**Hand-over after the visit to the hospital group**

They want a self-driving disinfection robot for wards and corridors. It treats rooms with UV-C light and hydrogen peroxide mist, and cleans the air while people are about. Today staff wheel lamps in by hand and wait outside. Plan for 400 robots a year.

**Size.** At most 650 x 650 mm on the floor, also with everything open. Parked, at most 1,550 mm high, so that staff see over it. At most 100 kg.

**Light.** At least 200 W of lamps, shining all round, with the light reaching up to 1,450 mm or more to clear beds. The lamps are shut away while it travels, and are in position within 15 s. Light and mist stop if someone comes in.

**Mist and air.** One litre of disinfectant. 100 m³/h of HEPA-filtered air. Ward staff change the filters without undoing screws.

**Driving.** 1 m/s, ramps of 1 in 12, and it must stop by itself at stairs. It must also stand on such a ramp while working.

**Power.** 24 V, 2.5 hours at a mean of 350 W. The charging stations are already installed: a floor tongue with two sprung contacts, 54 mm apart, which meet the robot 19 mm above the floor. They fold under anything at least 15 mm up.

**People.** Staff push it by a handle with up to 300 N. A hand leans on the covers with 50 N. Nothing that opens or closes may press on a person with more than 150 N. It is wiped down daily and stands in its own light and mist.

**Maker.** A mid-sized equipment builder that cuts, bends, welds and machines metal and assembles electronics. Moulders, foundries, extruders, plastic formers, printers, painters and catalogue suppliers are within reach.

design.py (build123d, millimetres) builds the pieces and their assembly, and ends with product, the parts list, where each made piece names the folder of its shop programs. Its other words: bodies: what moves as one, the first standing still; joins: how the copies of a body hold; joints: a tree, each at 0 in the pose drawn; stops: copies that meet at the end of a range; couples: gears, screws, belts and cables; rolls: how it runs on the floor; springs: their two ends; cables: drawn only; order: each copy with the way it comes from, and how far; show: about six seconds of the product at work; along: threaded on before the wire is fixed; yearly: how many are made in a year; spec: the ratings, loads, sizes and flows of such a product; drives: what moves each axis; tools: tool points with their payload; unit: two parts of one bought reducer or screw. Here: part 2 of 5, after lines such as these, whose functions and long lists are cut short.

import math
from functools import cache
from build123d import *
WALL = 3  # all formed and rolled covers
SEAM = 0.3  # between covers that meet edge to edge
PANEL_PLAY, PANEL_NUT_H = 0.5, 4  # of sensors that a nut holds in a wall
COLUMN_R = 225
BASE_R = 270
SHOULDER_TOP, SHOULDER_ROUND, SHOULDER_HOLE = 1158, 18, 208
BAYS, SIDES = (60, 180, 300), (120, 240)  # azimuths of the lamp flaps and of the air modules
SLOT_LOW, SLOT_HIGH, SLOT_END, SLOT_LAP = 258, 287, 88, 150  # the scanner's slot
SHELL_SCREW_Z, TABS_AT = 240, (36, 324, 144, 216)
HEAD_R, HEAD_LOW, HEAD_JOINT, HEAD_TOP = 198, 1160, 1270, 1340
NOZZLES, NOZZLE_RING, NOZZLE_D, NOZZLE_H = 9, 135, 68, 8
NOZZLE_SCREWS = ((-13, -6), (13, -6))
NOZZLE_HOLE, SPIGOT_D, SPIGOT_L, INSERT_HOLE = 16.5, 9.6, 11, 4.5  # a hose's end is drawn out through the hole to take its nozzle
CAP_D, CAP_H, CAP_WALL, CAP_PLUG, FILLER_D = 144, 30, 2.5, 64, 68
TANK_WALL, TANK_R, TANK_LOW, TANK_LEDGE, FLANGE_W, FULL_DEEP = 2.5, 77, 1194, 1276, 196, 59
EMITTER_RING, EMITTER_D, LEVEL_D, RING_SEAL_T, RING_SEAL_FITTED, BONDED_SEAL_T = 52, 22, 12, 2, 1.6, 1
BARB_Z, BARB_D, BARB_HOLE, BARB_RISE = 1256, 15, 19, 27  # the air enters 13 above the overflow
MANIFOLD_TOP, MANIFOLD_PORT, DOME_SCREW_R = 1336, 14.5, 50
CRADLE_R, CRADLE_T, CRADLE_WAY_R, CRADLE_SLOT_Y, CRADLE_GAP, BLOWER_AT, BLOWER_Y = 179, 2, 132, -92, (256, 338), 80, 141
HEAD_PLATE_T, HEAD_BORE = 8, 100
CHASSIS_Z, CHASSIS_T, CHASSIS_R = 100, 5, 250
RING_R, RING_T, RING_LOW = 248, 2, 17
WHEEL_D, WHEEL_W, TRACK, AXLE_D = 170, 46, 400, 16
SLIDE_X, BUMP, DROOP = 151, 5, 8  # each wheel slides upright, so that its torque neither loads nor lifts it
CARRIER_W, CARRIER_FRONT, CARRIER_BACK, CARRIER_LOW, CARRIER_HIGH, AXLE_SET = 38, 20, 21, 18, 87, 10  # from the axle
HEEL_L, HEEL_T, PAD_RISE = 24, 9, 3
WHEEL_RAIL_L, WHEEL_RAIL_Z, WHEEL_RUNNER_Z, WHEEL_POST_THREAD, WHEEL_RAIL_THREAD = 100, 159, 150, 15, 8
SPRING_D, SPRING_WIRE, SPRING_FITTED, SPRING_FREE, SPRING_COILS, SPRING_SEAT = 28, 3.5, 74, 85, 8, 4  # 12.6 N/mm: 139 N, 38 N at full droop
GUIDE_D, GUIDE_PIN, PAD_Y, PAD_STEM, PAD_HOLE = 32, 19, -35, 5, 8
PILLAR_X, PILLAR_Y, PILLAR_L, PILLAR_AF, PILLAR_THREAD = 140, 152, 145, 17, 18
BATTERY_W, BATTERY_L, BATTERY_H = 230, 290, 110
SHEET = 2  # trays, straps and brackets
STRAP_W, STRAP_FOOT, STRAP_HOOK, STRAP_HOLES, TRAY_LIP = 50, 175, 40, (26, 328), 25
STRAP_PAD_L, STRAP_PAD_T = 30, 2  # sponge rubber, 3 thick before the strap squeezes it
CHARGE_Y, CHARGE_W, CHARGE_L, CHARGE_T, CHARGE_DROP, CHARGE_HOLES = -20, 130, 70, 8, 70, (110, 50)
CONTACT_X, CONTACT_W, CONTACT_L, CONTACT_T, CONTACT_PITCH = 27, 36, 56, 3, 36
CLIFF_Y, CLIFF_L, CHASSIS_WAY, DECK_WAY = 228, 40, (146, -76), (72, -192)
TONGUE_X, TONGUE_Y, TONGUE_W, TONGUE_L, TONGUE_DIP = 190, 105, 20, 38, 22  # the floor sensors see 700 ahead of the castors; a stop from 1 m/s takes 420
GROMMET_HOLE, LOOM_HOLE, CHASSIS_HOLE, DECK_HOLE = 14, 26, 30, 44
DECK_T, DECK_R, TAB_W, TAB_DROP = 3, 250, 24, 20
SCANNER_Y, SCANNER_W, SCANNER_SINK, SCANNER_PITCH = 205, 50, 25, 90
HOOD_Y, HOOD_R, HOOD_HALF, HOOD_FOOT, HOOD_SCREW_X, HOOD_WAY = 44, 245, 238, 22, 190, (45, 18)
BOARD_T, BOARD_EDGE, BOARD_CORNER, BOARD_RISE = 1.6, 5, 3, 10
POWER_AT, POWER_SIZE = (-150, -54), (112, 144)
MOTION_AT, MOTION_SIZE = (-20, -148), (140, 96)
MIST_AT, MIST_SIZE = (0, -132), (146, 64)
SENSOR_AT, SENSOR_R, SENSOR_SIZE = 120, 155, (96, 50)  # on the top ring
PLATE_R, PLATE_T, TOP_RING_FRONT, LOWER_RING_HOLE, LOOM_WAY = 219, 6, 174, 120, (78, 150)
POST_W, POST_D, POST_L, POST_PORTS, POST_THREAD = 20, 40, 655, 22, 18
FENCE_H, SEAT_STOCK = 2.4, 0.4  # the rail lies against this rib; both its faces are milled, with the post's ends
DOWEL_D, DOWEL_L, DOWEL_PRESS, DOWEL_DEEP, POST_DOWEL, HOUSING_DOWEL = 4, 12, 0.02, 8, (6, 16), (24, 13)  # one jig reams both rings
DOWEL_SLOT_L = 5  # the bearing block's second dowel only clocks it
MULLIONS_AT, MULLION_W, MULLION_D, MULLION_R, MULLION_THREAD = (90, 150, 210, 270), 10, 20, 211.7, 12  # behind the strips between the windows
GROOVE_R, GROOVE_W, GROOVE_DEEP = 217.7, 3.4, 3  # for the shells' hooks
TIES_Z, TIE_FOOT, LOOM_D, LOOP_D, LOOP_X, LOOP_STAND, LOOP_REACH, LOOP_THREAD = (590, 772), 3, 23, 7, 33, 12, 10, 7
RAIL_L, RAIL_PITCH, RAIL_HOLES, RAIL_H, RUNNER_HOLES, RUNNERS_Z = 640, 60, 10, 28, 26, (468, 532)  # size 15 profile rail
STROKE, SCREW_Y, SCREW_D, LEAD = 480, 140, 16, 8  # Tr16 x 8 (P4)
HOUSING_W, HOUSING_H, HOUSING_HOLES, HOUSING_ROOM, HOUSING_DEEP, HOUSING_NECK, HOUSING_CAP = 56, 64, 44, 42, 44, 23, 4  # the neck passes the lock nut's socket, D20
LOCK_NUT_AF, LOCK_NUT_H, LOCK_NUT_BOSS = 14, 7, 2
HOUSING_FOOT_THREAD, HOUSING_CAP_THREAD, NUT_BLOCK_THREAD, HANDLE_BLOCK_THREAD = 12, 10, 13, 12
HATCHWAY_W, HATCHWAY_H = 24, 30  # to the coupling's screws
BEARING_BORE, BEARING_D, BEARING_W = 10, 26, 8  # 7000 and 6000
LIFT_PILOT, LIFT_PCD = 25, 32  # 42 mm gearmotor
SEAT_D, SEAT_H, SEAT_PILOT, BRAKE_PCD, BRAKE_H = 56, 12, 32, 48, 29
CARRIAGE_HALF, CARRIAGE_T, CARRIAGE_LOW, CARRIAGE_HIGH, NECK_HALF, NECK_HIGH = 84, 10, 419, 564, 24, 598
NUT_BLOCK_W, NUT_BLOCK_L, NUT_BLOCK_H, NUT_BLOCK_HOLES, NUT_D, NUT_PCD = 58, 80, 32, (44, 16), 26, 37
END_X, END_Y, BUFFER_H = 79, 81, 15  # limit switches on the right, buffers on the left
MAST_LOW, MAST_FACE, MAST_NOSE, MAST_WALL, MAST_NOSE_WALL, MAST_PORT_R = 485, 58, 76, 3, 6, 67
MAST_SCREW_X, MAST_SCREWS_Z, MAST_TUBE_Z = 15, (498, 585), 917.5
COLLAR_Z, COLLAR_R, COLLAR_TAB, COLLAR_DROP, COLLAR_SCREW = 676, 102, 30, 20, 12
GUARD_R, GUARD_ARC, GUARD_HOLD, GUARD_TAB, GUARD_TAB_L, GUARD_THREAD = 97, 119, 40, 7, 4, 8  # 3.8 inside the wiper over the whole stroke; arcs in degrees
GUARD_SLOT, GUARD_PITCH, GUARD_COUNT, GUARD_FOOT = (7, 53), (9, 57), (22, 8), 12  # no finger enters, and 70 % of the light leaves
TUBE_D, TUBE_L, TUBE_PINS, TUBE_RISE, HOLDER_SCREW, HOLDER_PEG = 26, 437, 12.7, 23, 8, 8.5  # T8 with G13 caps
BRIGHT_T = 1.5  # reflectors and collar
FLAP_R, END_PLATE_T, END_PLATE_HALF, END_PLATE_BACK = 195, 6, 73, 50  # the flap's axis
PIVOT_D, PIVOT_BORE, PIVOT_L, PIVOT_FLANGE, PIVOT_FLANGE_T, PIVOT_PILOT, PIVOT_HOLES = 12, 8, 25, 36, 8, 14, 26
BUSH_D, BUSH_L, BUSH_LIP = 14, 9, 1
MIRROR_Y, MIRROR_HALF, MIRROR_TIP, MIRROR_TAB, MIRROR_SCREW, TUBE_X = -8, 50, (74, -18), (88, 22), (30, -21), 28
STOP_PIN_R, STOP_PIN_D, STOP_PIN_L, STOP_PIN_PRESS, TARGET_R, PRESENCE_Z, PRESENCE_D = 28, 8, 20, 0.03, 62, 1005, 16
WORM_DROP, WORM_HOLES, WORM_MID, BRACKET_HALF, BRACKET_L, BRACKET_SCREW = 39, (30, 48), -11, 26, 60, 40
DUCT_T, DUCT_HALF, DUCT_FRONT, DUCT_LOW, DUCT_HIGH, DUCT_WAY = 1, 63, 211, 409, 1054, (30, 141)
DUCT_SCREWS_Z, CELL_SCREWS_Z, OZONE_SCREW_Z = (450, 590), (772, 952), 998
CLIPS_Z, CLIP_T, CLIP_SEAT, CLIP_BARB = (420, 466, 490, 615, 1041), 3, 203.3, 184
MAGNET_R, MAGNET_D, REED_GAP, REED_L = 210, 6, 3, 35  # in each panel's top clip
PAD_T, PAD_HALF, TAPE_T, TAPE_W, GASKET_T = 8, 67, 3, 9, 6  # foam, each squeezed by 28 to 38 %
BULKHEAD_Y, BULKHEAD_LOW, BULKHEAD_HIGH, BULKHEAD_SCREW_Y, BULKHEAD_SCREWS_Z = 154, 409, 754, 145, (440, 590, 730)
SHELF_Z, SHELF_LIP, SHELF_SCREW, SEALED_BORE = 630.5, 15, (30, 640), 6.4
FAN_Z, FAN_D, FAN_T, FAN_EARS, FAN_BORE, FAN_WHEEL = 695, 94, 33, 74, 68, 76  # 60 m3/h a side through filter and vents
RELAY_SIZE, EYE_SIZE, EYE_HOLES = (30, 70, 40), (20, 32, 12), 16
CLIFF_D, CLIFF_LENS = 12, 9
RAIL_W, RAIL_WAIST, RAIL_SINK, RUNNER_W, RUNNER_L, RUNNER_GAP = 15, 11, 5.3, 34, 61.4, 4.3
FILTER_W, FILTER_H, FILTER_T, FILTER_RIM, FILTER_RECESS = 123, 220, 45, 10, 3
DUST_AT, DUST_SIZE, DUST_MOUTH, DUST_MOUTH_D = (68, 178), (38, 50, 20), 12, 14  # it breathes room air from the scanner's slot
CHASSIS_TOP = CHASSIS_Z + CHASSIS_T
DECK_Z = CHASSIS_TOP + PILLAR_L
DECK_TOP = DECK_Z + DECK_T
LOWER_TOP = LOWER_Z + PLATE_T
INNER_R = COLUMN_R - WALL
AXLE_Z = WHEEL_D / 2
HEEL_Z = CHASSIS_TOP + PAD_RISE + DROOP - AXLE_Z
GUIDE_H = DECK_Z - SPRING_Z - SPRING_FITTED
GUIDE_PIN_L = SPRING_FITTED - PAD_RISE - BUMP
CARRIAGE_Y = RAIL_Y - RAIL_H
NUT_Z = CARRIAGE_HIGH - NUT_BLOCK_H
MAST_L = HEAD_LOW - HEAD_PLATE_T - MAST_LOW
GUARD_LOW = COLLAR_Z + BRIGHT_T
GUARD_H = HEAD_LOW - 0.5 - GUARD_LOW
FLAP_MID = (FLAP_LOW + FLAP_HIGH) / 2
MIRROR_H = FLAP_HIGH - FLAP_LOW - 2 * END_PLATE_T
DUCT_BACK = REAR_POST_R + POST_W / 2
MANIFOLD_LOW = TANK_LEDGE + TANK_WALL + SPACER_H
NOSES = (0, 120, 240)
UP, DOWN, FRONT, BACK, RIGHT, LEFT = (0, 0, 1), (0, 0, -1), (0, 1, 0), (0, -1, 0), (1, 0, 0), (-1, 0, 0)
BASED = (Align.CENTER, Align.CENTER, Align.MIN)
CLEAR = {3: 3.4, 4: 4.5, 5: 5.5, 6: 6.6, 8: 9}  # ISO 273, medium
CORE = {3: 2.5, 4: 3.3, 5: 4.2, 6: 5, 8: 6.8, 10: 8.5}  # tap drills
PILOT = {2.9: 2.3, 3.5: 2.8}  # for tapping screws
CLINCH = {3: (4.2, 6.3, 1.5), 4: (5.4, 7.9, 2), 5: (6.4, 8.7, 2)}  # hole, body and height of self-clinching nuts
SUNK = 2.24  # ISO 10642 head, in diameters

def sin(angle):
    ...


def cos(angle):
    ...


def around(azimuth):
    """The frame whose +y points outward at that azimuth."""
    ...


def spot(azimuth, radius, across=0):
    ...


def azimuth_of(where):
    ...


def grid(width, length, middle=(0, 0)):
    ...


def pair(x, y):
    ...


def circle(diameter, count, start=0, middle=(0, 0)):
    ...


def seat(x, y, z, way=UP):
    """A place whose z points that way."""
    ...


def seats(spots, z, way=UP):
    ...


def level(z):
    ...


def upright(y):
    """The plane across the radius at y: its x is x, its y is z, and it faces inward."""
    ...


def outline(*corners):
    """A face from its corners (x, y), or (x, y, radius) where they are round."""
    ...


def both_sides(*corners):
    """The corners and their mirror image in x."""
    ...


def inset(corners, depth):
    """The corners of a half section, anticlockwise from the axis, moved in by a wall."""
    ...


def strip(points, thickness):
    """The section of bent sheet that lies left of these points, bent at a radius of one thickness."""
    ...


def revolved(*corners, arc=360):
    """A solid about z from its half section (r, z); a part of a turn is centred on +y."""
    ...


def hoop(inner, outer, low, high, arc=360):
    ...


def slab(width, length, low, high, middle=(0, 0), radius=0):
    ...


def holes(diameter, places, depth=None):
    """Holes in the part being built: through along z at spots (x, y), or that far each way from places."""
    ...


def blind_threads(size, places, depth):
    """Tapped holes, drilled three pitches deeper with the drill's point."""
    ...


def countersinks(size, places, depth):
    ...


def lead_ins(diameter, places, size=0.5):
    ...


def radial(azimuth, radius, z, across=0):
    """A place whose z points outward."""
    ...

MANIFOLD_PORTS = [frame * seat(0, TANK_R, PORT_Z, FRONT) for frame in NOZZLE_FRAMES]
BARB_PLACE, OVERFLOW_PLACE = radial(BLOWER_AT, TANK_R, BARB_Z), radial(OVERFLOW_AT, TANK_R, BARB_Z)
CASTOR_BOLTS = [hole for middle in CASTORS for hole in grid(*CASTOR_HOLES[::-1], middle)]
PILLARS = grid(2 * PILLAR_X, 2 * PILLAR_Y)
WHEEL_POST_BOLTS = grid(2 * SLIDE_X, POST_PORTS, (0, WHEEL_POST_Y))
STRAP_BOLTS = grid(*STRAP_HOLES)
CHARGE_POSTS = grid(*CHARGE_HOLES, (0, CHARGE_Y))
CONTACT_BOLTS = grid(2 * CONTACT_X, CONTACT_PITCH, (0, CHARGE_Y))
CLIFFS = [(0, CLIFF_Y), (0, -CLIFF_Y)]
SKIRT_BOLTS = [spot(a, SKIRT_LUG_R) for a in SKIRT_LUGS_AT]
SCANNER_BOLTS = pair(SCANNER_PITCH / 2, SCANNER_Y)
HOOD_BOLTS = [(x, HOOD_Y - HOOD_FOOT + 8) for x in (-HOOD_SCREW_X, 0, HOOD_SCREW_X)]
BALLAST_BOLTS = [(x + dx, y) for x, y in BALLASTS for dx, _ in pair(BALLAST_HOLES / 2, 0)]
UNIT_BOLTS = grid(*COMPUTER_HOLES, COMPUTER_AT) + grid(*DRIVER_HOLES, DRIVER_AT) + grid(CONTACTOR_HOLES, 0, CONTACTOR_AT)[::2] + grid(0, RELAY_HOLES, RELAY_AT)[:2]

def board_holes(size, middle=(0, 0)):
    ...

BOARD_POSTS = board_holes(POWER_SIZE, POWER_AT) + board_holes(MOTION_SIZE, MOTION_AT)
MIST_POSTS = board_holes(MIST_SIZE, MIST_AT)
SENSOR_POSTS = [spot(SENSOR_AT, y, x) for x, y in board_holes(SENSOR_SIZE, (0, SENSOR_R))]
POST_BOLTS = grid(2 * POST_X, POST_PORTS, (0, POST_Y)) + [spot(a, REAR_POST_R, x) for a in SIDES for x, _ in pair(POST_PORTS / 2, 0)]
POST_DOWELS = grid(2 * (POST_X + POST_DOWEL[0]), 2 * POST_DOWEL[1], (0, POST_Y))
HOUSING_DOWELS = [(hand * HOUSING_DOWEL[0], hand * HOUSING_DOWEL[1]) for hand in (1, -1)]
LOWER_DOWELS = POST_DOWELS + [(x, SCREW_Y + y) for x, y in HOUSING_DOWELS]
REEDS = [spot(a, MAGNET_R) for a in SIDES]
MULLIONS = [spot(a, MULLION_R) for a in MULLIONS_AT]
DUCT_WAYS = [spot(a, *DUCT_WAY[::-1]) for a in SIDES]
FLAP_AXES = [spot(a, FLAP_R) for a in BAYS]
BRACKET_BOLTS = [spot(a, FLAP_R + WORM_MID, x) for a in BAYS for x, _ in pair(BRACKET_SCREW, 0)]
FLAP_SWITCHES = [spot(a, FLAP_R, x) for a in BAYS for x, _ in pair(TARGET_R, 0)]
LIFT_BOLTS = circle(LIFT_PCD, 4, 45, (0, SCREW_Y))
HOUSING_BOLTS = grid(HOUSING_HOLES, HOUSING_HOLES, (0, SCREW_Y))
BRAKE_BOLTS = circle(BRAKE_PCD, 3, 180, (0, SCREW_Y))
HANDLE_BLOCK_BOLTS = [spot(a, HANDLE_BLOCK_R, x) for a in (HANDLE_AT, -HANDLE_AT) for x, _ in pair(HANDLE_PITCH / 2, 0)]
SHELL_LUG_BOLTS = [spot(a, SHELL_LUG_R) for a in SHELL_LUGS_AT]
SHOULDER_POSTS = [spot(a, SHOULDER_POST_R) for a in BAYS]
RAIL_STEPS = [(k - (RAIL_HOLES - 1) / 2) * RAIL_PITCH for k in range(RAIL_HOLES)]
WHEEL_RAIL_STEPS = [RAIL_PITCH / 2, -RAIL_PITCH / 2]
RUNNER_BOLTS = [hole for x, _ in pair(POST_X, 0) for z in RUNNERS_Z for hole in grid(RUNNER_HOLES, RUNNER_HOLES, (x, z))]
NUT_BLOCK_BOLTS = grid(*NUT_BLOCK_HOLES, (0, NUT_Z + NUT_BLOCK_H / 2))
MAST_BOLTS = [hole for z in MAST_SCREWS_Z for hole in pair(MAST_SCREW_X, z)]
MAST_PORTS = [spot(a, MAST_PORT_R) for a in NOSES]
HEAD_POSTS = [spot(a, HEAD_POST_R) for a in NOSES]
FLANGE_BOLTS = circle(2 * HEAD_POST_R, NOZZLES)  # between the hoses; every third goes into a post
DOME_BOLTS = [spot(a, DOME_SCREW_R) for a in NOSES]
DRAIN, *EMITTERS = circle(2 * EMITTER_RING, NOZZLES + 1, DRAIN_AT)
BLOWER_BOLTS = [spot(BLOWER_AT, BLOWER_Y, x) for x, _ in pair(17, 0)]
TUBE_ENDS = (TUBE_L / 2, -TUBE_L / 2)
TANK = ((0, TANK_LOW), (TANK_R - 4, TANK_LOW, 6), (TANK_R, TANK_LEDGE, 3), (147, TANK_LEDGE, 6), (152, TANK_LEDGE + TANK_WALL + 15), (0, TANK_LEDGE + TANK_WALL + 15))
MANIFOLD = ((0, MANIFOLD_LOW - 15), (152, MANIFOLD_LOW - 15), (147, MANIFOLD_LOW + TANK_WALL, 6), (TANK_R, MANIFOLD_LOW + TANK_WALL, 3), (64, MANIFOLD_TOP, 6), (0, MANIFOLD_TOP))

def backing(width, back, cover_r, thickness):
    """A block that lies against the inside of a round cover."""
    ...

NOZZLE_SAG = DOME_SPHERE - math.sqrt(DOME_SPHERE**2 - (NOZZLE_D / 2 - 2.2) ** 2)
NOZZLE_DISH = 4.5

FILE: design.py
NOZZLE_TOP = ((NOZZLE_D / 2, -NOZZLE_SAG), (NOZZLE_D / 2 - 0.8, NOZZLE_H, 3), (26, NOZZLE_H, 3), (20.5, NOZZLE_DISH, 3), (7, NOZZLE_DISH, 0.8), (6.5, NOZZLE_H - 1))
NOZZLE_SPIGOT = (  # the mouth narrows to a throat, where the mould's two pins meet
    (4.6, NOZZLE_H - 1), (4.5, NOZZLE_DISH - 1.5), (SPIGOT_D / 2 - 1.4, 0), (SPIGOT_D / 2 - 1.2, -SPIGOT_L),
    (SPIGOT_D / 2, -SPIGOT_L), (SPIGOT_D / 2 + 0.2, -0.5), (6.1, NOZZLE_DISH - 2, 0.5),
)


def make_nozzle():
    with BuildPart() as nozzle:
        add(revolved(*NOZZLE_TOP, *NOZZLE_SPIGOT, (21, NOZZLE_DISH - 2, 3), (26.5, NOZZLE_H - 2, 1), (NOZZLE_D / 2 - 2.7, NOZZLE_H - 2, 1), (NOZZLE_D / 2 - 2.2, -NOZZLE_SAG)))
        with Locations(*[(x, y, -0.15) for x, y in NOZZLE_SCREWS]):
            Cone(3.2, 3.4, NOZZLE_DISH - 1, align=BASED)
        holes(3.2, NOZZLE_SCREWS)
    return nozzle.part


CAP_TOP = ((CAP_D / 2, 0), (CAP_D / 2 - 0.8, CAP_H, 5), (0, CAP_H))


def make_filler_cap():
    roof, plug = CAP_H - CAP_WALL, CAP_PLUG / 2
    return revolved(*CAP_TOP, (0, roof), (plug - 1.9, roof, 0.6), (plug - 1.45, -12), (plug - 0.5, -12), (plug - 0.1, -10.5), (plug + 0.3, roof, 0.6), (CAP_D / 2 - CAP_WALL - 0.75, roof, 2.5), (CAP_D / 2 - CAP_WALL, 0))


def make_reservoir():
    """The tank; with the manifold and the nine hoses it shuts liquid and mist off from the head."""
    with BuildPart() as tank:
        add(revolved(*TANK))
        add(revolved(*inset(TANK, TANK_WALL)), mode=Mode.SUBTRACT)
        add(slab(FLANGE_W, FLANGE_W, TANK_LOW - 1, TANK_LEDGE + TANK_WALL + 1), mode=Mode.INTERSECT)
        holes(EMITTER_D + PANEL_PLAY, seats(EMITTERS, TANK_LOW), 2 * TANK_WALL)
        holes(LEVEL_D + PANEL_PLAY, seats([(0, 0), DRAIN], TANK_LOW), 2 * TANK_WALL)
        holes(CLEAR[5], seats(FLANGE_BOLTS, TANK_LEDGE), 2 * TANK_WALL)
        holes(BARB_HOLE, [BARB_PLACE, OVERFLOW_PLACE], 3 * TANK_WALL)
    return tank.part


def make_manifold():
    with BuildPart() as manifold:
        add(revolved(*MANIFOLD))
        add(revolved(*inset(MANIFOLD, TANK_WALL)), mode=Mode.SUBTRACT)
        add(slab(FLANGE_W, FLANGE_W, MANIFOLD_LOW - 1, MANIFOLD_TOP + 1), mode=Mode.INTERSECT)
        holes(FILLER_D, [(0, 0, MANIFOLD_TOP)], 2 * TANK_WALL)
        holes(6, seats(DOME_BOLTS, MANIFOLD_TOP), 2 * TANK_WALL)
        holes(CLEAR[5], seats(FLANGE_BOLTS, MANIFOLD_LOW), 2 * TANK_WALL)
        holes(MANIFOLD_PORT, MANIFOLD_PORTS, 10)
    return manifold.part


def make_cradle():
    """Open on the left, for a hand at the two hoses; the emitters' leads go down with the tank into its notch."""
    first, last = CRADLE_GAP
    with BuildPart() as cradle:
        Cylinder(CRADLE_R, CRADLE_T, align=BASED)
        holes(2 * TANK_R + 4, [(0, 0)])
        holes(CLEAR[5], HEAD_POSTS)
        holes(50, [spot(a, CRADLE_WAY_R) for a in NOSES])
        add(around((first + last) / 2) * hoop(1, 2 * CRADLE_R, 0, CRADLE_T, last - first), mode=Mode.SUBTRACT)
        add(slab(2 * TANK_R - 40, 50, 0, CRADLE_T, (0, CRADLE_SLOT_Y + 21), 4), mode=Mode.SUBTRACT)
        holes(CLINCH[3][0], MIST_POSTS)
        holes(PILOT[3.5], BLOWER_BOLTS)
    return cradle.part


GUARD_AZIMUTHS = [a + hand * GUARD_HOLD for a in BAYS for hand in (1, -1)]
GUARD_SCREW_Z = HEAD_LOW - HEAD_PLATE_T / 2 - 0.5
GUARD_THREADS = [radial(a, GUARD_R, GUARD_SCREW_Z - HEAD_LOW + HEAD_PLATE_T) for a in GUARD_AZIMUTHS]


def make_head_plate():
    with BuildPart() as plate:
        Cylinder(GUARD_R, HEAD_PLATE_T, align=BASED)
        holes(HEAD_BORE, [(0, 0)])
        holes(5, HEAD_POSTS)
        countersinks(6, seats(MAST_PORTS, HEAD_PLATE_T), 2 * HEAD_PLATE_T)
        blind_threads(3, GUARD_THREADS, GUARD_THREAD)
    return plate.part


def board(size):
    with BuildPart() as laminate:
        add(slab(*size, 0, BOARD_T, radius=BOARD_CORNER))
        holes(3.2, board_holes(size))
    return laminate.part


def make_power_board():
    return board(POWER_SIZE)


def make_motion_board():
    return board(MOTION_SIZE)


def make_mist_board():
    return board(MIST_SIZE)


def make_sensor_board():
    return board(SENSOR_SIZE)


# ======================================================================== Base


def make_chassis_plate():
    well, slot, half = TRACK / 2 - WHEEL_W / 2 - 5, SLIDE_X - CARRIER_W / 2 - 4, CARRIER_BACK + 4
    with BuildPart() as plate:
        with BuildSketch():
            Circle(CHASSIS_R)
            wheel_well = outline((CHASSIS_R + 1, -90), (CHASSIS_R + 1, 90), (well, 90, 4), (well, half, 4), (slot, half, 4), (slot, -half, 4), (well, -half, 4), (well, -90, 4))
            add([wheel_well, mirror(wheel_well, Plane.YZ, mode=Mode.PRIVATE)], mode=Mode.SUBTRACT)
        extrude(amount=CHASSIS_T)
        holes(CHASSIS_HOLE, pair(*CHASSIS_WAY))
        holes(8, CASTOR_BOLTS + PILLARS)
        holes(PAD_STEM, pair(SLIDE_X, PAD_Y))
        holes(CLEAR[6], WHEEL_POST_BOLTS)
        for size, spots in CHASSIS_THREADS.items():
            holes(size, spots)
    return plate.part


CHASSIS_THREADS = {CLIFF_D: CLIFFS, 5: STRAP_BOLTS, 4: SKIRT_BOLTS + CHARGE_POSTS}


def make_chassis_ring():
    return hoop(RING_R - RING_T, RING_R, 0, CHASSIS_Z - RING_LOW)


HEEL_END = -CARRIER_BACK - HEEL_L
CARRIER_PROFILE = (
    (CARRIER_FRONT, -CARRIER_LOW, 8), (CARRIER_FRONT, CARRIER_HIGH, 1), (-CARRIER_BACK, CARRIER_HIGH, 2), (-CARRIER_BACK, HEEL_Z + HEEL_T, 8.5),
    (HEEL_END, HEEL_Z + HEEL_T, 2), (HEEL_END, HEEL_Z, 2), (-CARRIER_BACK, HEEL_Z, 8.5), (-CARRIER_BACK, -CARRIER_LOW, 8),
)
AXLE_SET_PLACES = [seat(x, -CARRIER_BACK, 0, BACK) for x, _ in pair(AXLE_SET, 0)]
CARRIER_BOLT_PLACES = [seat(x, -CARRIER_BACK, z, BACK) for x, z in grid(RUNNER_HOLES, RUNNER_HOLES, (0, WHEEL_RUNNER_Z - AXLE_Z))]


def make_wheel_carrier():
    """Holds the axle and rides on one runner; the spring stands on its top, and its heel ends the droop."""
    with BuildPart() as carrier:
        with BuildSketch(Plane.YZ):
            add(outline(*CARRIER_PROFILE))
        extrude(amount=CARRIER_W / 2, both=True)
        holes(AXLE_D, [seat(0, 0, 0, RIGHT)], CARRIER_W)
        lead_ins(AXLE_D, [seat(CARRIER_W / 2, 0, 0, RIGHT), seat(-CARRIER_W / 2, 0, 0, LEFT)])
        holes(SPRING_D + 1, [(0, 0, CARRIER_HIGH)], SPRING_SEAT)
        holes(8, AXLE_SET_PLACES, CARRIER_BACK)
        holes(CLEAR[4], CARRIER_BOLT_PLACES, CARRIER_BACK + CARRIER_FRONT)
    return carrier.part


WHEEL_POST_ENDS = [seat(0, y, z, way) for y, _ in pair(POST_PORTS / 2, 0) for z, way in ((0, DOWN), (PILLAR_L, UP))]
WHEEL_RAIL_PLACES = [seat(0, -POST_D / 2, WHEEL_RAIL_Z - CHASSIS_TOP + step, BACK) for step in WHEEL_RAIL_STEPS]


def make_wheel_post():
    with BuildPart() as post:
        Box(POST_W, POST_D, PILLAR_L, align=BASED)
        blind_threads(6, WHEEL_POST_ENDS, WHEEL_POST_THREAD)
        blind_threads(4, WHEEL_RAIL_PLACES, WHEEL_RAIL_THREAD)
    return post.part


def make_wheel_spring():
    return hoop(SPRING_D / 2 - SPRING_WIRE, SPRING_D / 2, 0, SPRING_FITTED)


GUIDE_PROFILE = ((GUIDE_PIN / 2 - 2, -GUIDE_H - GUIDE_PIN_L), (GUIDE_PIN / 2, -GUIDE_H - GUIDE_PIN_L + 2), (GUIDE_PIN / 2, -GUIDE_H), (GUIDE_D / 2, -GUIDE_H), (GUIDE_D / 2, 0))
GUIDE_THREAD = 16


def make_spring_guide():
    with BuildPart() as guide:
        add(revolved((0, 0), (0, -GUIDE_H - GUIDE_PIN_L), *GUIDE_PROFILE))
        blind_threads(6, [Location()], GUIDE_THREAD)
        holes(PAD_STEM, [(0, 0, -GUIDE_H - GUIDE_PIN_L)], PAD_HOLE)
    return guide.part


def make_pillar():
    with BuildPart() as pillar:
        with BuildSketch():
            RegularPolygon(PILLAR_AF / 2, 6, major_radius=False)
        extrude(amount=PILLAR_L)
        add(revolved((0, 0), (PILLAR_AF / 2 - 0.5, 0), (PILLAR_AF / 2 + 1.5, 2), (PILLAR_AF / 2 + 1.5, PILLAR_L - 2), (PILLAR_AF / 2 - 0.5, PILLAR_L), (0, PILLAR_L)), mode=Mode.INTERSECT)
        blind_threads(8, [seat(0, 0, PILLAR_L), seat(0, 0, 0, DOWN)], PILLAR_THREAD)
    return pillar.part


def make_battery_tray():
    half = BATTERY_W / 2 + 0.5 + SHEET
    with BuildPart() as tray:
        with BuildSketch(Plane.XZ):
            add(strip([(-half, TRAY_LIP), (-half, 0), (half, 0), (half, TRAY_LIP)], SHEET))
        extrude(amount=BATTERY_L / 2, both=True)
        add(slab(STRAP_W, 2 * STRAP_FOOT, 0, SHEET, radius=4))
        holes(CLEAR[5], STRAP_BOLTS)
    return tray.part


def make_battery_strap():
    """Hooks over one end of the battery; with the rear one off, the battery slides out."""
    half = BATTERY_L / 2 + 0.5
    with BuildPart() as strap:
        with BuildSketch(Plane.YZ):
            add(strip([(half - STRAP_HOOK, BATTERY_H + STRAP_PAD_T), (half, BATTERY_H + STRAP_PAD_T), (half, 0), (STRAP_FOOT, 0)], SHEET))
        extrude(amount=STRAP_W / 2, both=True)
        holes(CLEAR[5], pair(STRAP_HOLES[0] / 2, STRAP_HOLES[1] / 2))
    return strap.part


def make_strap_pad():
    """Under the strap's hook; it takes up the scatter in the battery's height."""
    return slab(STRAP_W, STRAP_PAD_L, BATTERY_H, BATTERY_H + STRAP_PAD_T, (0, BATTERY_L / 2 - 5 - STRAP_PAD_L / 2))


def make_charge_block():
    with BuildPart() as block:
        add(slab(CHARGE_W, CHARGE_L, 0, CHARGE_T, (0, CHARGE_Y), 6))
        countersinks(4, seats(CHARGE_POSTS, 0, DOWN), 2 * CHARGE_T)
        holes(CLEAR[3], CONTACT_BOLTS)
    return block.part


def make_charge_pad():
    with BuildPart() as pad:
        add(slab(CONTACT_W, CONTACT_L, 0, CONTACT_T, radius=4))
        countersinks(3, [seat(0, y, 0, DOWN) for y, _ in pair(CONTACT_PITCH / 2, 0)], 2 * CONTACT_T)
    return pad.part


TAB_R = BASE_R - WALL - 0.3
TAB_PLACES = [radial(a, TAB_R, SHELL_SCREW_Z - DECK_Z) for a in TABS_AT]


def make_deck():
    tab = extrude(Plane.YZ * strip([(TAB_R, -TAB_DROP), (TAB_R, DECK_T), (DECK_R - 10, DECK_T)], DECK_T), TAB_W / 2, both=True)
    with BuildPart() as deck:
        Cylinder(DECK_R, DECK_T, align=BASED)
        add([around(a) * tab for a in TABS_AT])
        add(slab(SCANNER_W + 6, SCANNER_W + 6, 0, DECK_T, (0, SCANNER_Y), 4), mode=Mode.SUBTRACT)
        holes(DECK_HOLE, [DECK_WAY])
        holes(CLEAR[8], PILLARS)
        holes(CLEAR[6], pair(SLIDE_X, 0) + WHEEL_POST_BOLTS)
        holes(CLEAR[4], SCANNER_BOLTS)
        holes(3, BOARD_POSTS)
        holes(CLINCH[4][0], HOOD_BOLTS + UNIT_BOLTS)
        holes(CLINCH[5][0], TAB_PLACES, 2 * DECK_T)
    return deck.part


def hat(half, flange, drop, length):
    """A bracket that hangs under z = 0 by two flanges."""
    with BuildPart() as bracket:
        with BuildSketch(Plane.XZ):
            add(strip([(-flange, -SHEET), (-half - SHEET, -SHEET), (-half - SHEET, -drop), (half + SHEET, -drop), (half + SHEET, -SHEET), (flange, -SHEET)], SHEET))
        extrude(amount=length / 2, both=True)
    return bracket.part


SCANNER_FEET = [(20, 20), (-20, -20)]


def make_scanner_bracket():
    with BuildPart() as bracket:
        add(hat(SCANNER_W / 2 + 7, SCANNER_PITCH / 2 + 9, SCANNER_SINK + SHEET, SCANNER_W + 2))
        holes(CLINCH[4][0], pair(SCANNER_PITCH / 2, 0))
        holes(CLEAR[3], SCANNER_FEET)
    return bracket.part


EYE_PLACES = [Pos(x, y, SLOT_HIGH - DECK_TOP) * Rot(-TONGUE_DIP, 0, 0) * Pos(0, TONGUE_L - 1 - EYE_SIZE[1] / 2, SHEET) for x, y in pair(TONGUE_X, TONGUE_Y)]
EYE_BOLTS = grid(0, EYE_HOLES)[:2]


def make_scanner_hood():
    """Roof and back wall of the scanner's slot; the ballasts stand on it. Two tongues carry the floor sensors, in the pillars' shadow."""
    roof = SLOT_HIGH - DECK_TOP
    tongue = extrude(Plane.YZ * strip([(TONGUE_Y - 10, roof), (TONGUE_Y, roof), (TONGUE_Y + TONGUE_L * cos(TONGUE_DIP), roof - TONGUE_L * sin(TONGUE_DIP))], SHEET), TONGUE_W / 2, both=True)
    with BuildPart() as hood:
        with BuildSketch(Plane.YZ):
            add(strip([(HOOD_Y - HOOD_FOOT, 0), (HOOD_Y, 0), (HOOD_Y, roof), (HOOD_R + 1, roof)], SHEET))
        extrude(amount=HOOD_HALF, both=True)
        Cylinder(HOOD_R, 4 * roof, mode=Mode.INTERSECT)
        for x, y in pair(TONGUE_X, TONGUE_Y - 2 * SHEET + HOOD_R / 2):
            add(slab(TONGUE_W + 3 * SHEET, HOOD_R, roof, roof + SHEET, (x, y)), mode=Mode.SUBTRACT)
            add(Pos(x, 0) * tongue)
        holes(PILOT[2.9], [place * Pos(*bolt) for place in EYE_PLACES for bolt in EYE_BOLTS], 2 * SHEET)
        holes(SCANNER_W, [(0, SCANNER_Y), (0, SCREW_Y)])
        holes(24, pair(PILLAR_X, PILLAR_Y))
        holes(CLEAR[4], HOOD_BOLTS)
        holes(CLINCH[4][0], BALLAST_BOLTS)
        holes(DUST_MOUTH_D, [(DUST_AT[0], DUST_AT[1] - DUST_MOUTH)])
        holes(GROMMET_HOLE, [seat(HOOD_WAY[0], HOOD_Y, HOOD_WAY[1], FRONT)], 2 * SHEET)
    return hood.part


# ======================================================================== Column

LOWER_THREADS = {8: [(END_X, END_Y)], 4: BRACKET_BOLTS + [(-END_X, END_Y)]}  # M8 x 1 for the switch
UPPER_THREADS = {8: [(END_X, END_Y), *FLAP_SWITCHES, *REEDS], 5: HANDLE_BLOCK_BOLTS, 4: [(-END_X, END_Y), *SHELL_LUG_BOLTS, *SHOULDER_POSTS], 3: BRAKE_BOLTS + SENSOR_POSTS}


def ring_plate(threads, dowels):
    with BuildPart() as ring:
        Cylinder(PLATE_R, PLATE_T, align=BASED)
        holes(BUSH_D, FLAP_AXES)
        holes(CLEAR[6], POST_BOLTS)
        holes(DOWEL_D - DOWEL_PRESS, dowels)
        holes(CLEAR[5], MULLIONS)
        holes(LOOM_HOLE, pair(*LOOM_WAY))
        for size, spots in threads.items():
            holes(size, spots)
    return ring.part


def make_lower_ring():
    short = math.degrees(0.45 / STOP_PIN_R)
    with BuildSketch() as slot:  # the flap's stop pin meets its two ends, beside the clutch, so that no torque twists the flap
        SlotArc(CenterArc((0, FLAP_R), STOP_PIN_R, 180 + short, 180 - 2 * short), STOP_PIN_D + 1)
    with BuildPart() as ring:
        add(ring_plate(LOWER_THREADS, LOWER_DOWELS))
        lead_ins(BUSH_D, seats(FLAP_AXES, PLATE_T))
        holes(LOWER_RING_HOLE, [(0, 0)])
        holes(CLEAR[8], PILLARS)
        holes(LIFT_PILOT, [(0, SCREW_Y)])
        holes(CLEAR[4], LIFT_BOLTS)
        holes(CLEAR[5], HOUSING_BOLTS)
        holes(GROMMET_HOLE, DUCT_WAYS)
        for azimuth in BAYS:
            extrude(around(azimuth) * slot.sketch, PLATE_T, UP, mode=Mode.SUBTRACT)
    return ring.part


def make_top_ring():
    with BuildPart() as ring:
        add(ring_plate(UPPER_THREADS, POST_DOWELS))
        lead_ins(BUSH_D, seats(FLAP_AXES, 0, DOWN))
        split(bisect_by=upright(TOP_RING_FRONT), keep=Keep.TOP)
        holes(SHOULDER_HOLE, [(0, 0)])
        holes(SEAT_PILOT, [(0, SCREW_Y)])
    return ring.part


POST_RAIL_PLACES = [seat(0, -POST_D / 2, POST_L / 2 + step, BACK) for step in RAIL_STEPS]
POST_DUCT_PLACES = [seat(POST_W / 2, 0, z - LOWER_TOP, RIGHT) for z in (*DUCT_SCREWS_Z, *CELL_SCREWS_Z, OZONE_SCREW_Z)]
POST_DOWEL_PLACES = [seat(POST_DOWEL[0], y, z, way) for y, _ in pair(POST_DOWEL[1], 0) for z, way in ((0, DOWN), (POST_L, UP))]

POST_ENDS = [seat(0, y, z, way) for y, _ in pair(POST_PORTS / 2, 0) for z, way in ((0, DOWN), (POST_L, UP))]
POST_RAIL_DEPTH = POST_D / 2 - POST_PORTS / 2


def post_section():
    """As extruded, with stock on the rail's seat."""
    x, y, fence = POST_W / 2, POST_D / 2, RAIL_W / 2 - SEAT_STOCK
    with BuildSketch() as section:
        add(outline((x, y, 1.5), (-x, y, 1.5), (-x, -y - SEAT_STOCK, 1.5), (fence, -y - SEAT_STOCK), (fence, -y - FENCE_H), (x, -y - FENCE_H, 1)))
        RectangleRounded(10, 11, 1.5, mode=Mode.SUBTRACT)
        with GridLocations(0, POST_PORTS, 1, 2):
            Circle(CORE[6] / 2, mode=Mode.SUBTRACT)
    return section.sketch


def make_post():
    r, deep = DOWEL_D / 2, DOWEL_DEEP + 0.5
    dowel_hole = revolved((0, 0), (0, -deep - 0.6 * r), (r, -deep), (r, 0))
    with BuildPart() as post:
        extrude(post_section(), POST_L, UP)
        add(slab(POST_W, 2 * FENCE_H, 0, POST_L, ((RAIL_W - POST_W) / 2, -POST_D / 2 - FENCE_H)), mode=Mode.SUBTRACT)
        add([place * dowel_hole for place in POST_DOWEL_PLACES], mode=Mode.SUBTRACT)
        holes(6, POST_ENDS, POST_THREAD)
        holes(4, POST_RAIL_PLACES, POST_RAIL_DEPTH)
        holes(4, POST_DUCT_PLACES, POST_W / 2)
    return post.part


MULLION_ENDS = [seat(0, 0, 0, DOWN), seat(0, 0, POST_L)]


def mullion_section():
    with BuildSketch() as section:
        RectangleRounded(MULLION_W, MULLION_D, 0.5)
        with Locations(*pair(MULLION_W / 2, GROOVE_R - MULLION_R)):
            RectangleRounded(2 * GROOVE_DEEP, GROOVE_W, 0.4, mode=Mode.SUBTRACT)
    return section.sketch


def make_mullion():
    with BuildPart() as mullion:
        extrude(mullion_section(), POST_L)
        blind_threads(5, MULLION_ENDS, MULLION_THREAD)
    return mullion.part


HATCHWAY_Z = HOUSING_DEEP / 2 + 1
HOUSING_CORNERS = grid(HOUSING_HOLES, HOUSING_HOLES)


def dowel_slot():
    """Points at the round dowel hole, and takes up the scatter of the dowels' distance."""
    with BuildSketch() as slot:
        with Locations(HOUSING_DOWELS[1]):
            SlotOverall(DOWEL_SLOT_L, DOWEL_D, rotation=90 - azimuth_of(HOUSING_DOWELS[0]))
    return slot.sketch


def make_bearing_block():
    with BuildPart() as block:
        add(slab(HOUSING_W, HOUSING_W, 0, HOUSING_H, radius=4))
        holes(HOUSING_ROOM, [(0, 0, 0)], HOUSING_DEEP)
        holes(HOUSING_NECK, [(0, 0)])
        holes(BEARING_D, [(0, 0, HOUSING_H)], 2 * BEARING_W)
        lead_ins(BEARING_D, [(0, 0, HOUSING_H)])
        with BuildSketch(upright(HOUSING_W / 2)):
            with Locations((0, HATCHWAY_Z)):
                RectangleRounded(HATCHWAY_W, HATCHWAY_H, 6)
        extrude(amount=HOUSING_W / 4, mode=Mode.SUBTRACT)
        holes(DOWEL_D, seats(HOUSING_DOWELS[:1], 0), DOWEL_DEEP)
        extrude(dowel_slot(), DOWEL_DEEP, UP, mode=Mode.SUBTRACT)
        blind_threads(5, seats(HOUSING_CORNERS, 0, DOWN), HOUSING_FOOT_THREAD)
        blind_threads(4, seats(HOUSING_CORNERS, HOUSING_H), HOUSING_CAP_THREAD)
    return block.part


def make_bearing_cap():
    with BuildPart() as cap:
        add(slab(HOUSING_W, HOUSING_W, 0, HOUSING_CAP, radius=4))
        holes(HOUSING_NECK, [(0, 0)])
        holes(CLEAR[4], HOUSING_CORNERS)
    return cap.part


SEAT_BORE = BEARING_D + 0.01  # the outer ring floats in it, a millimetre either way; its balls place it
SEAT_OUTSIDE = ((SEAT_PILOT / 2 - 0.7, -5), (SEAT_PILOT / 2 - 0.2, -4.5), (SEAT_PILOT / 2 - 0.2, 0), (SEAT_D / 2, 0), (SEAT_D / 2, SEAT_H))
SEAT_INSIDE = ((BEARING_D / 2 + 0.5, -5), (SEAT_BORE / 2, -4.5), (SEAT_BORE / 2, BEARING_W + 1), (8, BEARING_W + 1), (8, SEAT_H))


def make_brake_seat():
    """Holds the screw's floating bearing; the brake's disc rubs on its top."""
    with BuildPart() as flange:
        add(revolved(*SEAT_OUTSIDE, *SEAT_INSIDE[::-1]))
        holes(CLEAR[3], circle(BRAKE_PCD, 3, 180))
    return flange.part


CARRIAGE_PROFILE = both_sides((CARRIAGE_HALF, CARRIAGE_LOW, 2), (CARRIAGE_HALF, CARRIAGE_HIGH, 2), (NECK_HALF, CARRIAGE_HIGH, 8), (NECK_HALF, NECK_HIGH, 5))


def make_carriage():
    with BuildPart() as carriage:
        with BuildSketch(upright(0)):
            add(outline(*CARRIAGE_PROFILE))
        extrude(amount=CARRIAGE_T)
        holes(CLEAR[4], [seat(x, 0, z, FRONT) for x, z in RUNNER_BOLTS], 2 * CARRIAGE_T)
        holes(CLEAR[5], [seat(x, 0, z, FRONT) for x, z in MAST_BOLTS], 2 * CARRIAGE_T)
        countersinks(5, [seat(x, -CARRIAGE_T, z, BACK) for x, z in NUT_BLOCK_BOLTS], 2 * CARRIAGE_T)
    return carriage.part


NUT_BLOCK_PLACES = [seat(x, CARRIAGE_Y - SCREW_Y, z - NUT_Z, BACK) for x, z in NUT_BLOCK_BOLTS]
NUT_BLOCK_MID = (0, CARRIAGE_Y - SCREW_Y + NUT_BLOCK_L / 2)
LOOP_TIE_PLACES = [seat(x, CARRIAGE_Y - SCREW_Y + NUT_BLOCK_L, NUT_BLOCK_H / 4, FRONT) * Rot(0, 0, 0 if x > 0 else 180) for x, _ in pair(LOOP_X - LOOP_REACH, 0)]


def make_nut_block():
    with BuildPart() as block:
        add(slab(NUT_BLOCK_W, NUT_BLOCK_L, 0, NUT_BLOCK_H, NUT_BLOCK_MID, 2))
        holes(NUT_D, [(0, 0)])
        lead_ins(NUT_D, [seat(0, 0, 0, DOWN)])
        holes(CLEAR[5], circle(NUT_PCD, 4, 45))
        blind_threads(5, NUT_BLOCK_PLACES, NUT_BLOCK_THREAD)
        blind_threads(4, LOOP_TIE_PLACES, LOOP_THREAD)
    return block.part


def trefoil(face, nose, radius):
    """A triangle with its corners cut off: three lamp faces, three noses."""
    half = (2 * face - nose) * sin(30) / cos(30)
    return outline(*[(*spot(a, nose, x), radius) for a in NOSES[::-1] for x in (half, -half)])


def mast_section():
    with BuildSketch() as section:
        add(trefoil(MAST_FACE, MAST_NOSE, 4))
        add(trefoil(MAST_FACE - MAST_WALL, MAST_NOSE - MAST_NOSE_WALL, 2), mode=Mode.SUBTRACT)
        with Locations(*MAST_PORTS):
            Circle(6)
            Circle(CORE[6] / 2, mode=Mode.SUBTRACT)
    return section.sketch


MAST_THREADS = [seat(x, MAST_NOSE, z - MAST_LOW, FRONT) for x, z in MAST_BOLTS]
COLLAR_THREADS = [radial(a, MAST_FACE, COLLAR_Z - COLLAR_SCREW - MAST_LOW) for a in BAYS]
MAST_PILOTS = [radial(a, MAST_FACE, MAST_TUBE_Z - MAST_LOW + end - math.copysign(HOLDER_SCREW, end)) for a in BAYS for end in TUBE_ENDS]
MAST_PEGS = [radial(a, MAST_FACE, MAST_TUBE_Z - MAST_LOW + end + math.copysign(HOLDER_PEG, end)) for a in BAYS for end in TUBE_ENDS]


def make_mast():
    """An extrusion whose three bright faces are the upper tubes' reflectors."""
    with BuildPart() as mast:
        extrude(mast_section(), MAST_L)
        holes(6, seats(MAST_PORTS, MAST_L), POST_THREAD)
        holes(6, MAST_PEGS, 2 * MAST_WALL)
        holes(PILOT[2.9], MAST_PILOTS, 2 * MAST_WALL)
        holes(5, MAST_THREADS, MAST_NOSE_WALL + 1)
        holes(3, COLLAR_THREADS, 2 * MAST_WALL)
    return mast.part


def make_mast_collar():
    """Shuts the shoulder's opening when the mast is up; the guards stand in its slots."""
    tab = extrude(Plane.YZ * strip([(MAST_FACE + 12, 0), (MAST_FACE + BRIGHT_T, 0), (MAST_FACE + BRIGHT_T, -COLLAR_DROP)][::-1], BRIGHT_T), COLLAR_TAB / 2, both=True)
    relief = slab(COLLAR_TAB + 4, 10, 0, BRIGHT_T, (0, MAST_FACE))
    with BuildPart() as collar:
        with BuildSketch():
            Circle(COLLAR_R)
            add(trefoil(MAST_FACE + 0.4, MAST_NOSE + 0.4, 4), mode=Mode.SUBTRACT)
        extrude(amount=BRIGHT_T)
        add([around(a) * relief for a in BAYS], mode=Mode.SUBTRACT)
        add([around(a) * tab for a in BAYS])
        add([around(a) * hoop(GUARD_R - 0.25, GUARD_R + BRIGHT_T + 0.25, 0, BRIGHT_T, GUARD_TAB + 0.5) for a in GUARD_AZIMUTHS], mode=Mode.SUBTRACT)
        holes(CLEAR[3], [radial(a, MAST_FACE, -COLLAR_SCREW) for a in BAYS], 2 * BRIGHT_T)
    return collar.part


GUARD_SLOTS = [((k - (GUARD_COUNT[0] - 1) / 2) * GUARD_PITCH[0], GUARD_FOOT + GUARD_SLOT[1] / 2 + row * GUARD_PITCH[1]) for k in range(GUARD_COUNT[0]) for row in range(GUARD_COUNT[1])]


def make_mast_guard():
    """A third of the cage that fills the shoulder's opening while the mast moves; two screws free it for a change of tube."""
    middle = GUARD_R + BRIGHT_T / 2
    slot = extrude(SlotOverall(*GUARD_SLOT[::-1], rotation=90), 2 * BRIGHT_T, both=True)
    with BuildPart() as guard:
        add(hoop(GUARD_R, GUARD_R + BRIGHT_T, 0, GUARD_H, GUARD_ARC))
        add([around(a) * hoop(GUARD_R, GUARD_R + BRIGHT_T, -GUARD_TAB_L, 0, GUARD_TAB) for a in (GUARD_HOLD, -GUARD_HOLD)])
        add([radial(math.degrees(along / middle), middle, z) * slot for along, z in GUARD_SLOTS], mode=Mode.SUBTRACT)
        holes(CLEAR[3], [radial(a, middle, GUARD_SCREW_Z - GUARD_LOW) for a in (GUARD_HOLD, -GUARD_HOLD)], 2 * BRIGHT_T)
    return guard.part


END_PLATE_THREADS = {5: [(TARGET_R, 0)], 4: pair(*MIRROR_SCREW)}


def make_flap_plate():
    with BuildPart() as plate:
        with BuildSketch():
            add(outline(*both_sides((END_PLATE_HALF - 28, -END_PLATE_BACK, 10), (END_PLATE_HALF, MIRROR_TIP[1], 10), (END_PLATE_HALF, COLUMN_R - FLAP_R))))
            with Locations((0, -FLAP_R)):
                Circle(INNER_R, mode=Mode.INTERSECT)
        extrude(amount=END_PLATE_T)
        holes(PIVOT_PILOT, [(0, 0)])
        holes(CLEAR[4], pair(PIVOT_HOLES / 2, 0))
        holes(STOP_PIN_D - STOP_PIN_PRESS, [(STOP_PIN_R, 0)])
        for size, spots in END_PLATE_THREADS.items():
            holes(size, spots)
    return plate.part


PIVOT_PILOT_SIDE = ((PIVOT_PILOT / 2 - 0.6, -5), (PIVOT_PILOT / 2 - 0.1, -4.5), (PIVOT_PILOT / 2 - 0.1, 0), (PIVOT_FLANGE / 2, 0))
PIVOT_JOURNAL_SIDE = ((PIVOT_D / 2 - 0.525, PIVOT_FLANGE_T + PIVOT_L), (PIVOT_D / 2 - 0.025, PIVOT_FLANGE_T + PIVOT_L - 0.5), (PIVOT_D / 2 - 0.025, PIVOT_FLANGE_T), (PIVOT_FLANGE / 2, PIVOT_FLANGE_T))


def make_flap_pivot():
    with BuildPart() as pivot:
        add(revolved((PIVOT_BORE / 2, -5), *PIVOT_PILOT_SIDE, *PIVOT_JOURNAL_SIDE[::-1], (PIVOT_BORE / 2, PIVOT_FLANGE_T + PIVOT_L)))
        holes(4, pair(PIVOT_HOLES / 2, 0))
    return pivot.part


MIRROR_PILOTS = [seat(x, MIRROR_Y, end - math.copysign(HOLDER_SCREW, end), BACK) for x, _ in pair(TUBE_X, 0) for end in TUBE_ENDS]
MIRROR_PEGS = [seat(x, MIRROR_Y, end + math.copysign(HOLDER_PEG, end), BACK) for x, _ in pair(TUBE_X, 0) for end in TUBE_ENDS]


def make_reflector():
    back, half = MIRROR_Y - MIRROR_TAB[1], MIRROR_H / 2
    with BuildPart() as reflector:
        with BuildSketch():
            add(strip(both_sides(MIRROR_TIP, (MIRROR_HALF, MIRROR_Y))[::-1], BRIGHT_T))
        extrude(amount=half - 4 * BRIGHT_T, both=True)
        with BuildSketch(Plane.YZ):
            add(strip([(back, -half), (MIRROR_Y + BRIGHT_T, -half), (MIRROR_Y + BRIGHT_T, half), (back, half)], BRIGHT_T))
        extrude(amount=MIRROR_TAB[0] / 2, both=True)
        holes(CLEAR[4], [(x, y, z) for x, y in pair(*MIRROR_SCREW) for z in (half, -half)], 2 * BRIGHT_T)
        holes(PILOT[2.9], MIRROR_PILOTS, 2 * BRIGHT_T)
        holes(6, MIRROR_PEGS, 2 * BRIGHT_T)
        holes(PRESENCE_D + PANEL_PLAY, [seat(0, MIRROR_Y, PRESENCE_Z - FLAP_MID, BACK)], 2 * BRIGHT_T)
    return reflector.part


def make_motor_bracket():
    with BuildPart() as bracket:
        add(hat(BRACKET_HALF, BRACKET_SCREW + 8, WORM_DROP, BRACKET_L))
        holes(15, [(0, -WORM_MID)])
        holes(CLEAR[4], grid(*WORM_HOLES) + pair(BRACKET_SCREW, 0))
    return bracket.part


def make_air_duct():
    with BuildPart() as duct:
        with BuildSketch(level(DUCT_LOW)):
            add(strip([(-DUCT_HALF, DUCT_FRONT), (-DUCT_HALF, DUCT_BACK), (DUCT_HALF, DUCT_BACK), (DUCT_HALF, DUCT_FRONT)], DUCT_T))
        extrude(amount=DUCT_HIGH - DUCT_LOW)
        with BuildSketch(Plane.YZ):
            for z in CLIPS_Z:
                with Locations((CLIP_SEAT, z + CLIP_T / 2)):
                    Rectangle(20, CLIP_T + 0.4, align=(Align.MIN, Align.CENTER))
                with Locations((CLIP_BARB, z + CLIP_T / 2)):
                    Rectangle(8, CLIP_T + 0.4, align=(Align.MAX, Align.CENTER))
            with Locations(*[(BULKHEAD_SCREW_Y, z) for z in BULKHEAD_SCREWS_Z]):
                Circle(1.6)
        extrude(amount=DUCT_HALF, both=True, mode=Mode.SUBTRACT)
        holes(CLEAR[4], [seat(0, DUCT_BACK, z, FRONT) for z in (*DUCT_SCREWS_Z, *CELL_SCREWS_Z, OZONE_SCREW_Z)], 2 * DUCT_T)
    return duct.part


FILTER_LOW = BULKHEAD_LOW + DUCT_T
FAN_PLACE = seat(0, BULKHEAD_Y, FAN_Z, FRONT)
FAN_BOLTS = [hole for hole in grid(FAN_EARS, FAN_EARS) if hole[0] < 0 or hole[1] > 0]  # the outlet takes the fourth corner
SHELF_SCREW_PLACES = [seat(x, BULKHEAD_Y + DUCT_T, z, FRONT) for x, z in pair(*SHELF_SCREW)]


def make_fan_bulkhead():
    """The filter lies on its window; the clean air rises behind it to the blower's inlet."""
    half, back, roof = DUCT_HALF - DUCT_T, BULKHEAD_SCREW_Y - 8, BULKHEAD_HIGH - DUCT_T
    rear, front = DUCT_BACK + DUCT_T + 0.5, BULKHEAD_Y - 4
    with BuildPart() as bulkhead:
        with BuildSketch(level(BULKHEAD_LOW + 5)):
            add(strip([(half, back), (half, BULKHEAD_Y), (-half, BULKHEAD_Y), (-half, back)], DUCT_T))
        extrude(amount=BULKHEAD_HIGH - BULKHEAD_LOW - 10)
        with BuildSketch(Plane.YZ):
            add(strip([(rear, roof), (BULKHEAD_Y - DUCT_T, roof), (BULKHEAD_Y - DUCT_T, BULKHEAD_LOW), (CLIP_SEAT, BULKHEAD_LOW)], DUCT_T))
        extrude(amount=half - 3, both=True)
        add(slab(2 * half - 0.6, front - rear, roof, BULKHEAD_HIGH, (0, (front + rear) / 2)))  # the roof fills the duct
        with BuildSketch(upright(BULKHEAD_Y)):
            with Locations((0, FILTER_LOW + FILTER_H / 2)):
                RectangleRounded(FILTER_W - 2 * FILTER_RIM, FILTER_H - 2 * FILTER_RIM, 3)
        extrude(amount=DUCT_T, mode=Mode.SUBTRACT)
        holes(FAN_BORE, [FAN_PLACE], 2 * DUCT_T)
        holes(PILOT[3.5], [FAN_PLACE * Pos(*bolt) for bolt in FAN_BOLTS], 2 * DUCT_T)
        holes(2.2, SHELF_SCREW_PLACES, 3 * DUCT_T)
        holes(2.2, [seat(0, BULKHEAD_SCREW_Y, z, RIGHT) for z in BULKHEAD_SCREWS_Z], DUCT_HALF)
        holes(GROMMET_HOLE, seats([DUCT_WAY], BULKHEAD_HIGH), 2 * DUCT_T)
    return bulkhead.part


def make_filter_shelf():
    """Parts the inlet side from the blower's."""
    with BuildPart() as shelf:
        with BuildSketch(Plane.YZ):
            add(strip([(BULKHEAD_Y, SHELF_Z + SHELF_LIP), (BULKHEAD_Y, SHELF_Z), (COLUMN_R, SHELF_Z)], DUCT_T))
        extrude(amount=DUCT_HALF - DUCT_T - 0.3, both=True)
        Cylinder(INNER_R - 2, 4 * SHELF_Z, mode=Mode.INTERSECT)
        holes(3.2, SHELF_SCREW_PLACES, 2 * DUCT_T)
    return shelf.part


def make_floor_pad():
    """Shuts the duct's foot behind the bulkhead."""
    with BuildPart() as pad:
        add(slab(2 * PAD_HALF, BULKHEAD_Y - DUCT_BACK, 0, PAD_T, (0, (BULKHEAD_Y + DUCT_BACK) / 2), 1))
        holes(GROMMET_HOLE + 5, [DUCT_WAY])
    return pad.part


def make_roof_pad():
    with BuildPart() as pad:
        add(backing(2 * PAD_HALF, DUCT_BACK, INNER_R - SEAM, PAD_T))
        holes(8, [(0, MAGNET_R)])
    return pad.part


# ======================================================================== Standard parts

SCREW_HEADS = {"ISO4762": {3: (5.5, 3), 4: (7, 4), 5: (8.5, 5), 6: (10, 6)}, "ISO7380": {3: (5.7, 1.65), 4: (7.6, 2.2), 5: (9.5, 2.75), 8: (14, 4.4)}}
KEYS = {3: 2.5, 4: 3, 5: 4, 6: 5, 8: 6, 10: 6}


def hexagon(across, low, high):
    with BuildPart() as prism:
        with BuildSketch(level(low)):
            RegularPolygon(across / 2, 6, major_radius=False)
        extrude(amount=high - low)
    return prism.part


def stepped(low, *steps, bore=0):
    """A round piece that rises from low in steps of (diameter, top)."""
    corners = [(bore / 2, low)]
    for diameter, top in steps:
        corners += [(diameter / 2, corners[-1][1]), (diameter / 2, top)]
    return revolved(*corners, (bore / 2, corners[-1][1]))


def flat(at, low, high):
    """Cuts a flat on the +y side of the shaft being built."""
    add(slab(4 * at, 2 * at, low, high, (0, 2 * at)), mode=Mode.SUBTRACT)


def screw_size(name):
    standard, size = name.split()
    return (standard, *map(float, size.lstrip("M").split("x")))


@cache
def make_screw(name):
    standard, d, length = screw_size(name)
    across, high = SCREW_HEADS.get(standard, {}).get(d, (1.9 * d, 0.83 * d))
    tip = [(0.1 * d, -length), (d / 2, 0.8 * d - length)] if standard == "TAPPING" else [(0.4 * d, -length), (d / 2, 0.1 * d - length)]
    head = {
        "ISO4762": [(d / 2, 0), (across / 2, 0), (across / 2, 0.9 * high), (0.45 * across, high)],
        "ISO7380": [(d / 2, 0), (across / 2, 0), (across / 2, 0.3 * high), (0.32 * across, high, 0.5 * d)],
        "TAPPING": [(d / 2, 0), (across / 2, 0), (across / 2, high, 0.4 * high)],
        "ISO10642": [(d / 2, (1 - SUNK) * d / 2), (SUNK * d / 2, 0)],
    }.get(standard, [(d / 2, 0)])
    top = head[-1][1]
    with BuildPart() as screw:
        add(revolved((0, -length), *tip, *head, (0, top)))
        if standard != "ROD":
            add(hexagon(KEYS[d] if standard == "ISO4762" else d / 2, top - d / 3, top), mode=Mode.SUBTRACT)
    return screw.part


def make_nut(d, across, high):
    with BuildPart() as nut:
        add(hexagon(across, 0, high))
        holes(d, [(0, 0)])
    return nut.part


def make_locknut(d, across, high, collar):
    """ISO 10511."""
    with BuildPart() as nut:
        add([make_nut(d, across, high), stepped(high, (0.9 * across, collar), bore=d)])
    return nut.part


def make_clinch_nut(d):
    hole, body, high = CLINCH[d]
    return stepped(-0.9, (hole, 0), (body, high), bore=d)


def make_clinch_stud():
    return revolved((0, 0), (4, 0), (4, 17.4), (3.4, 18), (0, 18))


def make_standoff(d, across, length, stud):
    with BuildPart() as standoff:
        add(hexagon(across, 0, length))
        add(stepped(-stud, (d, 0)))
        holes(d, [(0, 0, length)], 2 * d)
    return standoff.part


def make_lock_nut():
    """Its boss bears on the inner ring alone."""
    with BuildPart() as nut:
        add([stepped(0, (LOCK_NUT_AF, LOCK_NUT_BOSS)), hexagon(LOCK_NUT_AF, LOCK_NUT_BOSS, LOCK_NUT_H)])
        holes(BEARING_BORE, [(0, 0)])
    return nut.part


def make_dowel(d, length):
    return revolved((0, 0), (0.4 * d, 0), (d / 2, d / 10), (d / 2, length - d / 10), (0.4 * d, length), (0, length))


def make_magnet():
    return stepped(0, (MAGNET_D, CLIP_T))


def make_bush():
    return stepped(BUSH_LIP - BUSH_L, (BUSH_D + 0.08, 0), (20, BUSH_LIP), bore=PIVOT_D + 0.03)


def make_inner_ring():
    return hoop(BEARING_BORE / 2, 7.55, 0, BEARING_W)


def make_outer_ring():
    return hoop(7.85, BEARING_D / 2, 0, BEARING_W)


def make_pad():
    return revolved((0, -PAD_RISE), (4.2, -PAD_RISE), (5, 0), (PAD_STEM / 2 + 0.3, 0), (PAD_STEM / 2 + 0.3, 5), (0, 5))


def make_buffer():
    return stepped(-PLATE_T, (4, 0), (15, BUFFER_H))


def make_insert():
    """Its flange lies under the manifold's roof; the dome is clamped on its end."""
    return stepped(-TANK_WALL - 4, (9, -TANK_WALL), (6.09, HEAD_TOP - WALL - MANIFOLD_TOP), bore=4)


def make_nozzle_insert():
    """Its flange lies under the dome."""
    return stepped(-WALL - 1.4, (7, -WALL - 0.4), (INSERT_HOLE + 0.09, -0.6), bore=3)


def make_filler_seal():
    return stepped(-4, (FILLER_D + 0.6, 0), (FILLER_D + 6, 1.2), bore=CAP_PLUG - 1)


def make_grommet(hole, wall, bore=None, rise=1.5):
    return stepped(-wall, (hole + 0.5, 0), (hole + 4, rise), bore=bore or hole - 3)


def make_ring_seal(d):
    return hoop(d / 2, d / 2 + 3, -RING_SEAL_T, 0)
